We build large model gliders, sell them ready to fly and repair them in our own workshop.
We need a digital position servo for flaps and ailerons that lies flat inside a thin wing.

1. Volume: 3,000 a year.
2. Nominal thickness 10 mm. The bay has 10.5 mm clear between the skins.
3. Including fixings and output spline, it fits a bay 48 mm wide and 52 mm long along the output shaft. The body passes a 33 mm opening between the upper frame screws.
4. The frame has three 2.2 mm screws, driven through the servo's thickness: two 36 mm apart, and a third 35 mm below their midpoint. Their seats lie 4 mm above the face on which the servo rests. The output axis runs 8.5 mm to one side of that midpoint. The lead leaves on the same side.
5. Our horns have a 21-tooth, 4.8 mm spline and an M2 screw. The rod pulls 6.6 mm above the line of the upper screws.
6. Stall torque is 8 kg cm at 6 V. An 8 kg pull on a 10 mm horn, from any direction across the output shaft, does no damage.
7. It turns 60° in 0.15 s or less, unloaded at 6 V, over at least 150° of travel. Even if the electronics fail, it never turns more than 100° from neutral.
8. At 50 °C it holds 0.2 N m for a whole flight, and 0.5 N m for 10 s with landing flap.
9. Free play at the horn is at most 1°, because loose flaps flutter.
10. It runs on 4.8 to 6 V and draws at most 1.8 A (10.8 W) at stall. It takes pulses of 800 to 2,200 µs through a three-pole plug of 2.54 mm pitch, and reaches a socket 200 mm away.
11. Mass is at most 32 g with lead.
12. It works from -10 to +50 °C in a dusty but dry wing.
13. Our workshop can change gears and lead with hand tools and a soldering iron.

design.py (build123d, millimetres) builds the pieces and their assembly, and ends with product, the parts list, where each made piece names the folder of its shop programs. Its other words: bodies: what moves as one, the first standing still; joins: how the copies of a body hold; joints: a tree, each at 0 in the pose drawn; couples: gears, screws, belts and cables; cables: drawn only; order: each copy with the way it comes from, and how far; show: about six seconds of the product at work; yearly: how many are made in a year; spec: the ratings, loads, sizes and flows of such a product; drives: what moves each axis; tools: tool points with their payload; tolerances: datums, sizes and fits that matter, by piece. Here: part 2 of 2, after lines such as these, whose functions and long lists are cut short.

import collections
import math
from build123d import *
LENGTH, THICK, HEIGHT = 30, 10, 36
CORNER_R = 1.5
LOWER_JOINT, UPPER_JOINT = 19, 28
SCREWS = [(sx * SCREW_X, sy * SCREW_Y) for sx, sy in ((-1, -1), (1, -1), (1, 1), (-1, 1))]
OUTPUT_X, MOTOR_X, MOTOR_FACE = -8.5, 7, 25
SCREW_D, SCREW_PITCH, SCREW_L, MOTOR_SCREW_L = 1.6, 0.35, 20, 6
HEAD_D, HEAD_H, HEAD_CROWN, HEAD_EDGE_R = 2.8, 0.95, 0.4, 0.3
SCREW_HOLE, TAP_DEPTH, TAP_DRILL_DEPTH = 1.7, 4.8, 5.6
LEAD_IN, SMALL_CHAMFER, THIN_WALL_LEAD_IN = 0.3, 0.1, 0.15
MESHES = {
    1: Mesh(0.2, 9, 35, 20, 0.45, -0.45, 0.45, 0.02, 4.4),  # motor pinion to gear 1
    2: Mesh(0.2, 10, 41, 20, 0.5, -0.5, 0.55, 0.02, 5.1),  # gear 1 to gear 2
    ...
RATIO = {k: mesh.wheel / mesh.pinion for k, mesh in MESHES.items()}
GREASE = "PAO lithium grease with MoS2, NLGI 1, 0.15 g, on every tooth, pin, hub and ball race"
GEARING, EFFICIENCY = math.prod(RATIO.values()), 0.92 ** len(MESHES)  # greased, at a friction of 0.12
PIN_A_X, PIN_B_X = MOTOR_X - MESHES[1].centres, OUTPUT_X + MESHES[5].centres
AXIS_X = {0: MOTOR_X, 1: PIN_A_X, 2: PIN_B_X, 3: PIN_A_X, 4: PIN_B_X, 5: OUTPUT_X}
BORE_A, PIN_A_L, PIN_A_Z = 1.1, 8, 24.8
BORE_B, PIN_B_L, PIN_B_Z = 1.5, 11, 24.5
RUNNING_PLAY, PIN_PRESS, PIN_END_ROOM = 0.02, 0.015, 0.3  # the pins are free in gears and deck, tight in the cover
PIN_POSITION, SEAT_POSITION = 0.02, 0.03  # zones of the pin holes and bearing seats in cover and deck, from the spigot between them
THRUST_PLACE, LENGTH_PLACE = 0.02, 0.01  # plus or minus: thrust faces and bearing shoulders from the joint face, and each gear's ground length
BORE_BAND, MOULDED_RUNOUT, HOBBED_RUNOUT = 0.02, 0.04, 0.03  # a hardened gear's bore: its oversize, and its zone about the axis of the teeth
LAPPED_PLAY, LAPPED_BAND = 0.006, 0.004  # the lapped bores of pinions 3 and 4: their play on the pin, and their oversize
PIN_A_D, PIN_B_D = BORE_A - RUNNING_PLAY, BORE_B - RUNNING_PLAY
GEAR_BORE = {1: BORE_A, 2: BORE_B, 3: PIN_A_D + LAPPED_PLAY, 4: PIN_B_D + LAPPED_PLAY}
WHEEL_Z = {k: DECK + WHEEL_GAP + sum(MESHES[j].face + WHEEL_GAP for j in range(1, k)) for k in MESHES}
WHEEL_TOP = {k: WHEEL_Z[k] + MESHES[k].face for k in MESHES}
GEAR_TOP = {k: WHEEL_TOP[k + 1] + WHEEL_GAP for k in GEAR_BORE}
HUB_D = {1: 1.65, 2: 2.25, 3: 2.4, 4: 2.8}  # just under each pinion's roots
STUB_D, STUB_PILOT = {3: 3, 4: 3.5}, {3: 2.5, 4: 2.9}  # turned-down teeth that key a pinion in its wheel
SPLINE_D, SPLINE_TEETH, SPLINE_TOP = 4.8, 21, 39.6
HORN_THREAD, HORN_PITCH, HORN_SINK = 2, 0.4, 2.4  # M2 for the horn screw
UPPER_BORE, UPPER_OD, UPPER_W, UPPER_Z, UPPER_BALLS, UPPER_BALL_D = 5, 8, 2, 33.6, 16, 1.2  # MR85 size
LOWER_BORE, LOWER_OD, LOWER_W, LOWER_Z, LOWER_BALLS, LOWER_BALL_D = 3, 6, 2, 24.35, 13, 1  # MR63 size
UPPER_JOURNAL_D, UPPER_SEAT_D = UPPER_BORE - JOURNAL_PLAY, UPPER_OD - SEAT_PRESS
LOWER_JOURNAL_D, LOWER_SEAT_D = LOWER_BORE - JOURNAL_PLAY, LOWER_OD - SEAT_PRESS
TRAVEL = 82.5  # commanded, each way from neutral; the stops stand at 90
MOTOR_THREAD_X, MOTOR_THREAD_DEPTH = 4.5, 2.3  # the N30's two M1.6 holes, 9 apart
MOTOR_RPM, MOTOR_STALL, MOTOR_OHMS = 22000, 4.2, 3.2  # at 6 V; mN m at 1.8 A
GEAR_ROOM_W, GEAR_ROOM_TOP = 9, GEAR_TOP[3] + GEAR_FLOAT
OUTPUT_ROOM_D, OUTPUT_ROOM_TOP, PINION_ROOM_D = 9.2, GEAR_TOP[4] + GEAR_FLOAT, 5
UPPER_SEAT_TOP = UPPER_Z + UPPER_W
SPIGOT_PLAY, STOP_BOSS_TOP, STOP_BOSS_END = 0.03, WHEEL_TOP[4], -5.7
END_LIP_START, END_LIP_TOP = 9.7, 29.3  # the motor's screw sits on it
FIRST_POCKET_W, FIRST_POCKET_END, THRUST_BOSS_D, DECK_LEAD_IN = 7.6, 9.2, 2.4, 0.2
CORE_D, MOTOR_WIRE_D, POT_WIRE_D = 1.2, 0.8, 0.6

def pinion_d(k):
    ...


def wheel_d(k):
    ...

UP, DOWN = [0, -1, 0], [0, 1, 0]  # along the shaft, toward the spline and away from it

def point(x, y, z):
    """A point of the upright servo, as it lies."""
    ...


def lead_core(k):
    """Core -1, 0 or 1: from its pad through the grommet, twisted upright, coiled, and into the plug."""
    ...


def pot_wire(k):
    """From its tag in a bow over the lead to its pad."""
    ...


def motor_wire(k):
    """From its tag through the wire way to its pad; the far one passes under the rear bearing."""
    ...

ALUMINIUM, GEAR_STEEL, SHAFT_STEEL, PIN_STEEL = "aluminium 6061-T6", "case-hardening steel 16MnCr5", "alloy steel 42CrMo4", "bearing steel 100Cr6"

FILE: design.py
MOTOR_NAME = f"brushed DC motor N30, 12 x 10 x 20, 6 V, {MOTOR_OHMS} ohm, {MOTOR_RPM} rpm, {MOTOR_STALL} mN m at 1.8 A"
POT_NAME = "servo potentiometer 7 mm, 5 kohm linear, 220 degrees, flatted acetal shaft"
UPPER_NAME = f"full-complement ball bearing 5x8x2, {UPPER_BALLS} balls of {UPPER_BALL_D}, static rating 240 N"
LOWER_NAME = f"full-complement ball bearing 3x6x2, {LOWER_BALLS} balls of {LOWER_BALL_D}, static rating 120 N"
PINION_NAME = f"stock steel motor pinion, 30 HRC, module {MESHES[1].module}, {MESHES[1].pinion} teeth, {pinion_d(1):.1f} across, press bore for a 1 mm shaft"
PLUG_NAME = "servo plug JR, 3 crimp sockets at 2.54 mm, 3 A"
MOTOR_PARTS = ["Motor can-1", "Motor brush cap-1", "Motor rotor-1"]
POT_PARTS = ["Potentiometer body-1", "Potentiometer shaft-1"]
PLUG_PARTS = ["Plug housing-1", *[f"Plug contact-{k}" for k in (1, 2, 3)]]
TRAIN = ["motor", "gear 1", "gear 2", "gear 3", "gear 4", "output"]
WHEELS = {**{k: f"Gear {k}-1" for k in GEAR_BORE}, 5: "Output gear-1"}
PINIONS = {1: "Motor pinion-1", 2: "Gear 1-1", 3: "Gear 2-1", 4: "Pinion 3-1", 5: "Pinion 4-1"}


def screw_entry(length, grams):
    return {"bought": f"cross-recess pan head screw M{SCREW_D} x {length}, head {HEAD_D}, with thread-locking patch", "material": "steel", "finish": "zinc steel",
            "grams": grams, "threads": [{"male": True, "d": SCREW_D, "pitch": SCREW_PITCH, "from": [0, 0, 0], "to": [0, 0, -length]}]}


def skin(x, d, z):
    return [round(x - d / 2, 4), 0, round(z, 2)]


def gear_axes(seat, pin_a, pin_b, register, floors):
    """The tolerances of cover or deck; each feature is its diameter and a height on it. Datums: joint face, spigot, pin A's hole.
    Floors are the heights of the thrust faces at pins A and B, and of the bearing's shoulder."""
    rings = ((PIN_A_X, THRUST_BOSS_D), (PIN_B_X, THRUST_BOSS_D), (OUTPUT_X, seat[0]))
    return {"general": "ISO 2768-mK",
            "datums": [[LENGTH / 2 - CORNER_R / 2, 0, UPPER_JOINT], skin(OUTPUT_X, *register), skin(PIN_A_X, *pin_a)],
            "features": [{"at": skin(PIN_A_X, *pin_a), "size": "H7", "position": PIN_POSITION},
                         {"at": skin(PIN_B_X, *pin_b), "size": "H7", "position": PIN_POSITION},
                         {"at": skin(OUTPUT_X, *seat), "size": "H7", "position": SEAT_POSITION},
                         *[{"at": skin(x, 0.95 * d, z), "place": THRUST_PLACE} for (x, d), z in zip(rings, floors)]]}


def running_gear(k, tip, z, zone):
    """The tolerances of the piece that runs on the pin of axis k. Datums: its lower end, and the tips of its teeth at height z."""
    length, ring = GEAR_TOP[k] - WHEEL_Z[k], (GEAR_BORE[k] + HUB_D[k]) / 2 + SMALL_CHAMFER
    return {"general": "ISO 2768-mK", "datums": [skin(0, ring, 0), skin(0, -tip, z)],
            "features": [{"at": skin(0, GEAR_BORE[k], length / 2), "size": [0, LAPPED_BAND if k in STUB_D else BORE_BAND], "position": zone}, {"at": skin(0, ring, length), "place": LENGTH_PLACE}]}


product = {
    "name": "Thin wing servo, 10 mm, 8 kg cm",
    "yearly": 3000,
    "pieces": {
        "Middle section": {"folder": "middle_section", "material": ALUMINIUM, "finish": "#f08408 anodised aluminium"},
        "Top cover": {"folder": "top_cover", "material": ALUMINIUM, "finish": "#e4e4e6 anodised aluminium"},
        "Bottom case": {"folder": "bottom_case", "material": ALUMINIUM, "finish": "#e4e4e6 anodised aluminium",
                        "threads": [{"male": False, "d": SCREW_D, "pitch": SCREW_PITCH, "from": [x, y, LOWER_JOINT], "to": [x, y, LOWER_JOINT - TAP_DEPTH]} for x, y in SCREWS]},
        "Output shaft": {"folder": "output_shaft", "material": SHAFT_STEEL, "finish": "blackened steel"},
        "Output gear": {"folder": "output_gear", "material": GEAR_STEEL, "finish": "steel"},
        # Gears 1 to 3 are sintered from powder to 97% density; gear 4, both pinions and the output gear are wrought bar.
        **{f"Gear {k}": {"folder": f"gear_{k}", "material": GEAR_STEEL, "finish": "steel"} for k in GEAR_BORE},
        **{f"Pinion {k}": {"folder": f"pinion_{k}", "material": GEAR_STEEL, "finish": "steel"} for k in STUB_D},
        "Grommet": {"folder": "grommet", "material": "rubber EPDM", "finish": "black rubber"},
        "Control board": {"folder": "control_board", "material": "FR4", "finish": "green plastic"},
        "Insulating film": {"folder": "insulating_film", "material": "PET", "finish": "#d8b030 plastic"},
        # The pad is soft, ceramic-filled and tacky, and conducts 3 W/(m K).
        "Heat pad": {"folder": "heat_pad", "material": "silicone rubber", "finish": "dark grey rubber"},
        "Case screw": screw_entry(SCREW_L, 0.3),
        "Motor screw": screw_entry(MOTOR_SCREW_L, 0.1),
        "Motor pinion": {"bought": PINION_NAME, "material": "steel", "finish": "steel", "grams": 0.02},
        "Gear pin A": {"bought": f"hardened ground dowel pin {PIN_A_D:g} h5 x {PIN_A_L} h13, 60 HRC", "material": PIN_STEEL, "finish": "steel", "grams": 0.06},
        "Gear pin B": {"bought": f"hardened ground dowel pin {PIN_B_D:g} h5 x {PIN_B_L} h13, 60 HRC", "material": PIN_STEEL, "finish": "steel", "grams": 0.15},
        "Upper bearing inner": {"bought": UPPER_NAME, "material": "steel", "finish": "steel", "grams": 0.08},
        "Upper bearing outer": {"bought": UPPER_NAME, "material": "steel", "finish": "steel", "grams": 0.23},
        "Lower bearing inner": {"bought": LOWER_NAME, "material": "steel", "finish": "steel", "grams": 0.06},
        "Lower bearing outer": {"bought": LOWER_NAME, "material": "steel", "finish": "steel", "grams": 0.15},
        "Motor can": {"bought": MOTOR_NAME, "material": "steel", "finish": "zinc steel", "grams": 4.6,
                      "threads": [{"male": False, "d": SCREW_D, "pitch": SCREW_PITCH, "from": [x, 0, 0], "to": [x, 0, -MOTOR_THREAD_DEPTH]} for x in (-MOTOR_THREAD_X, MOTOR_THREAD_X)]},
        "Motor brush cap": {"bought": MOTOR_NAME, "material": "PA6", "finish": "black plastic", "grams": 0.4},
        "Motor rotor": {"bought": MOTOR_NAME, "material": "steel", "finish": "copper", "grams": 2.4},
        "Potentiometer body": {"bought": POT_NAME, "material": "PA6", "finish": "black plastic", "grams": 0.4},
        "Potentiometer shaft": {"bought": POT_NAME, "material": "acetal (POM)", "finish": "white plastic", "grams": 0.02},
        "Plug housing": {"bought": PLUG_NAME, "material": "PA6", "finish": "black plastic", "grams": 0.2},
        "Plug contact": {"bought": PLUG_NAME, "material": "brass", "finish": "brass", "grams": 0.08},
    },
    "bodies": {
        "case": ["Middle section-1"],
        "output": ["Output shaft-1", "Output gear-1", "Upper bearing inner-1", "Lower bearing inner-1", "Potentiometer shaft-1"],
        **{TRAIN[k]: [WHEELS[k], PINIONS[k + 1]] for k in (4, 3)},
        **{TRAIN[k]: [WHEELS[k]] for k in (2, 1)},
        "motor": ["Motor rotor-1", "Motor pinion-1"],
    },
    "joins": [
        ["Gear pin A-1", "Top cover-1", "press"],
        ["Gear pin B-1", "Top cover-1", "press"],
        ["Lower bearing outer-1", "Middle section-1", "press"],
        ["Upper bearing outer-1", "Top cover-1", "press"],
        # Each shaft's sintered serration is gauged over pins, and may be 0.01 over or 0.012 under its size.
        ["Output gear-1", "Output shaft-1", "press"],
        ["Potentiometer shaft-1", "Output shaft-1", "press"],
        *[[PINIONS[k + 1], WHEELS[k], "press"] for k in STUB_D],
        ["Motor pinion-1", "Motor rotor-1", "press"],
        ["Potentiometer body-1", "Middle section-1", "glue"],
        ["Control board-1", "Middle section-1", "glue"],
        # Film and pad are self-adhesive tapes
        ["Heat pad-1", "Control board-1", "glue"],
        ["Insulating film-1", "Heat pad-1", "glue"],
    ],
    # Both gear pins enter the deck at once. Its holes stay round, to back the pins against the teeth's thrust, so cover and deck
    # each have seat, spigot and pin holes cut in one clamping, and the pin holes sized by one cutter with a spring pass.
    "tolerances": {
        "Top cover": gear_axes((UPPER_SEAT_D, UPPER_Z + UPPER_W / 2), (PIN_A_D - PIN_PRESS, GEAR_ROOM_TOP + 2 * LEAD_IN),
                               (PIN_B_D - PIN_PRESS, OUTPUT_ROOM_TOP + 2 * LEAD_IN), (OUTPUT_ROOM_D, END_LIP_TOP),
                               (GEAR_ROOM_TOP, OUTPUT_ROOM_TOP, UPPER_SEAT_TOP)),
        "Middle section": gear_axes((LOWER_SEAT_D, LOWER_Z + LOWER_W / 2), (BORE_A, WHEEL_Z[1] - 2 * DECK_LEAD_IN),
                                    (BORE_B, WHEEL_Z[2] - 2 * DECK_LEAD_IN), (OUTPUT_ROOM_D - 2 * SPIGOT_PLAY, END_LIP_TOP),
                                    (WHEEL_Z[1], WHEEL_Z[2], LOWER_Z)),
        **{f"Gear {k}": running_gear(k, wheel_d(k), MESHES[k].face / 2, MOULDED_RUNOUT) for k in (1, 2)},
        **{f"Pinion {k}": running_gear(k, pinion_d(k + 1), MESHES[k].face + MESHES[k + 1].face / 2, HOBBED_RUNOUT) for k in STUB_D},
    },
    "joints": [
        {"name": "output", "type": "hinge", "on": "case", "moves": "output", "at": point(OUTPUT_X, 0, UPPER_Z + UPPER_W / 2), "axis": UP, "range": [-TRAVEL, TRAVEL]},
        *[{"name": TRAIN[k], "type": "hinge", "on": "case", "moves": TRAIN[k], "at": point(AXIS_X[k], 0, WHEEL_TOP[k]), "axis": UP} for k in (4, 3, 2, 1)],
        {"name": "motor", "type": "hinge", "on": "case", "moves": "motor", "at": point(MOTOR_X, 0, MOTOR_FACE), "axis": UP},
    ],
    "couples": [{"follows": TRAIN[k - 1], "drive": TRAIN[k], "ratio": -RATIO[k], "between": [PINIONS[k], WHEELS[k]]} for k in (5, 4, 3, 2, 1)],
    # Peak is the stall torque at 6 V, 0.795 N m; unloaded it turns 60 degrees in 0.13 s.
    # from 50 C it allows rated for 14 s and stall for 7 s, then folds back to 0.55 A, a continuous 0.24 N m.
    "drives": [{"joint": "output", "by": ["Motor can-1", "Motor rotor-1"], "rated": 0.59, "peak": round(MOTOR_STALL * GEARING * EFFICIENCY / 1000, 3),
                "speed": int(6 * MOTOR_RPM / GEARING), "brake": False}],
    # The 8 kg are the stall rating, on a 10 mm horn that isn't fitted; the point is that horn's hole
    "tools": [{"on": "Output shaft-1", "at": point(OUTPUT_X + 10, 0, SPLINE_TOP), "payload_kg": 8}],
    # Rails: VBAT, 4.8 to 6 V and 1.8 A at stall, from the receiver by the red and brown cores (26 AWG, plug 3 A) to J1;
    #        +3V3, 5 mA, from regulator U2, for controller U1 and the potentiometer.
    # Motor: MOSFET H-bridge Q1 to Q4 (5 A and more), switched by U1 and Q5; two 28 AWG wires from the pads M1.
    # Motor current: the 30 milliohm shunt R6 under the bridge, amplified 50 times by U3 and read by U1's converter; U1 caps it at 1.8 A.
    # Potentiometer: three wires from the pads RV1; its wiper goes to U1's 10-bit converter.
    # Command: pulses of 0.8 to 2.2 ms by the orange core, through R1 to U1's timer.
    # There is no brake, fan or stop button: taking the supply away stops the drive.
    "cables": [
        *[{"d": CORE_D, "finish": f"{colour} plastic", "through": lead_core(k)} for k, colour in ((-1, "#4a3426"), (0, "#d8202c"), (1, "#f07820"))],
        *[{"d": MOTOR_WIRE_D, "finish": f"{colour} plastic", "through": motor_wire(k)} for k, colour in enumerate(("red", "black"))],
        *[{"d": POT_WIRE_D, "finish": f"{colour} plastic", "through": pot_wire(k)} for k, colour in enumerate(("red", "white", "black"))],
    ],
    # The train is stacked in the upturned cover, on its pins; the rest follows from the same side, up to the case screws.
    "order": [
        {"put": ["Top cover-1"]},
        {"put": ["Upper bearing outer-1", "Upper bearing inner-1"], "from": DOWN, "travel": 10},
        {"put": ["Gear pin A-1", "Gear pin B-1"], "from": DOWN, "travel": 10},
        {"group": "output", "steps": [{"put": ["Output shaft-1"]}, {"put": ["Output gear-1"], "from": UP, "travel": 12}]},
        {"put": ["@output"], "from": DOWN, "travel": 16, "grease": GREASE},
        *[step for k in (4, 3) for step in (
            {"group": TRAIN[k], "steps": [{"put": [WHEELS[k]]}, {"put": [PINIONS[k + 1]], "from": UP, "travel": 4}]},
            {"put": [f"@{TRAIN[k]}"], "from": DOWN, "travel": 12, "grease": GREASE})],
        *[{"put": [WHEELS[k]], "from": DOWN, "travel": 8, "grease": GREASE} for k in (2, 1)],
        # The pinion is pressed on with an anvil under the shaft's far end, through the open rear bearing.
        {"group": "motor", "steps": [{"put": MOTOR_PARTS}, {"put": ["Motor pinion-1"], "from": UP, "travel": 3}]},
        {"group": "middle", "steps": [
            {"put": ["Middle section-1"]},
            {"put": ["Lower bearing outer-1", "Lower bearing inner-1"], "from": UP, "travel": 8},
            {"put": ["@motor"], "from": DOWN, "travel": 12},
            {"put": ["Motor screw-1"], "from": UP, "travel": 8}]},
        {"put": ["@middle"], "from": DOWN, "travel": 10},
        # The potentiometer goes in at mid-track with the output at neutral; its shaft centres it before the glue sets.
        {"put": POT_PARTS, "from": DOWN, "travel": 10},
        {"put": ["Control board-1"], "from": DOWN, "travel": 6},
        # The board now stands fast and bare: the wires are soldered from its back, clipped to 0.5, and dressed.
        {"put": ["Grommet-1"], "from": DOWN, "travel": 8},
        # Pad and film go on over the cooled joints, and the bottom case is a plain cap.
        *[{"put": [copy], "from": [0, 0, -1], "travel": 5} for copy in ("Heat pad-1", "Insulating film-1")],
        {"put": ["Bottom case-1"], "from": DOWN, "travel": 20},
        {"put": [f"Case screw-{k}" for k in (1, 2, 3, 4)], "from": UP, "travel": 24},
        # The plug comes crimped on the lead
        {"put": PLUG_PARTS, "from": [0, 0, 1], "travel": 10},
    ],
    "show": [
        {"move": {"output": 50}, "seconds": 1},
        {"move": {"output": -50}, "seconds": 1.3},
        {"move": {"output": TRAVEL}, "seconds": 1.4},
        {"move": {"output": -TRAVEL}, "seconds": 1.6},
        {"move": {"output": 0}, "seconds": 1},
    ],
    "spec": {
        "grams": 29, "volts": 6, "watts": 10.8,
        "mates": [["Output shaft-1", f"M{HORN_THREAD}"]],
        # At stall the bearings carry 137 and 80 N; with the rod in line with the tooth force, 252 and 94 N.
        "loads": [{"joint": "output", "newton_metres": 0.785},
                  {"on": "Output shaft-1", "newtons": 78.5, "way": [1, 0, 0], "at": point(OUTPUT_X, 0, SPLINE_TOP - 1)}],
    },
}
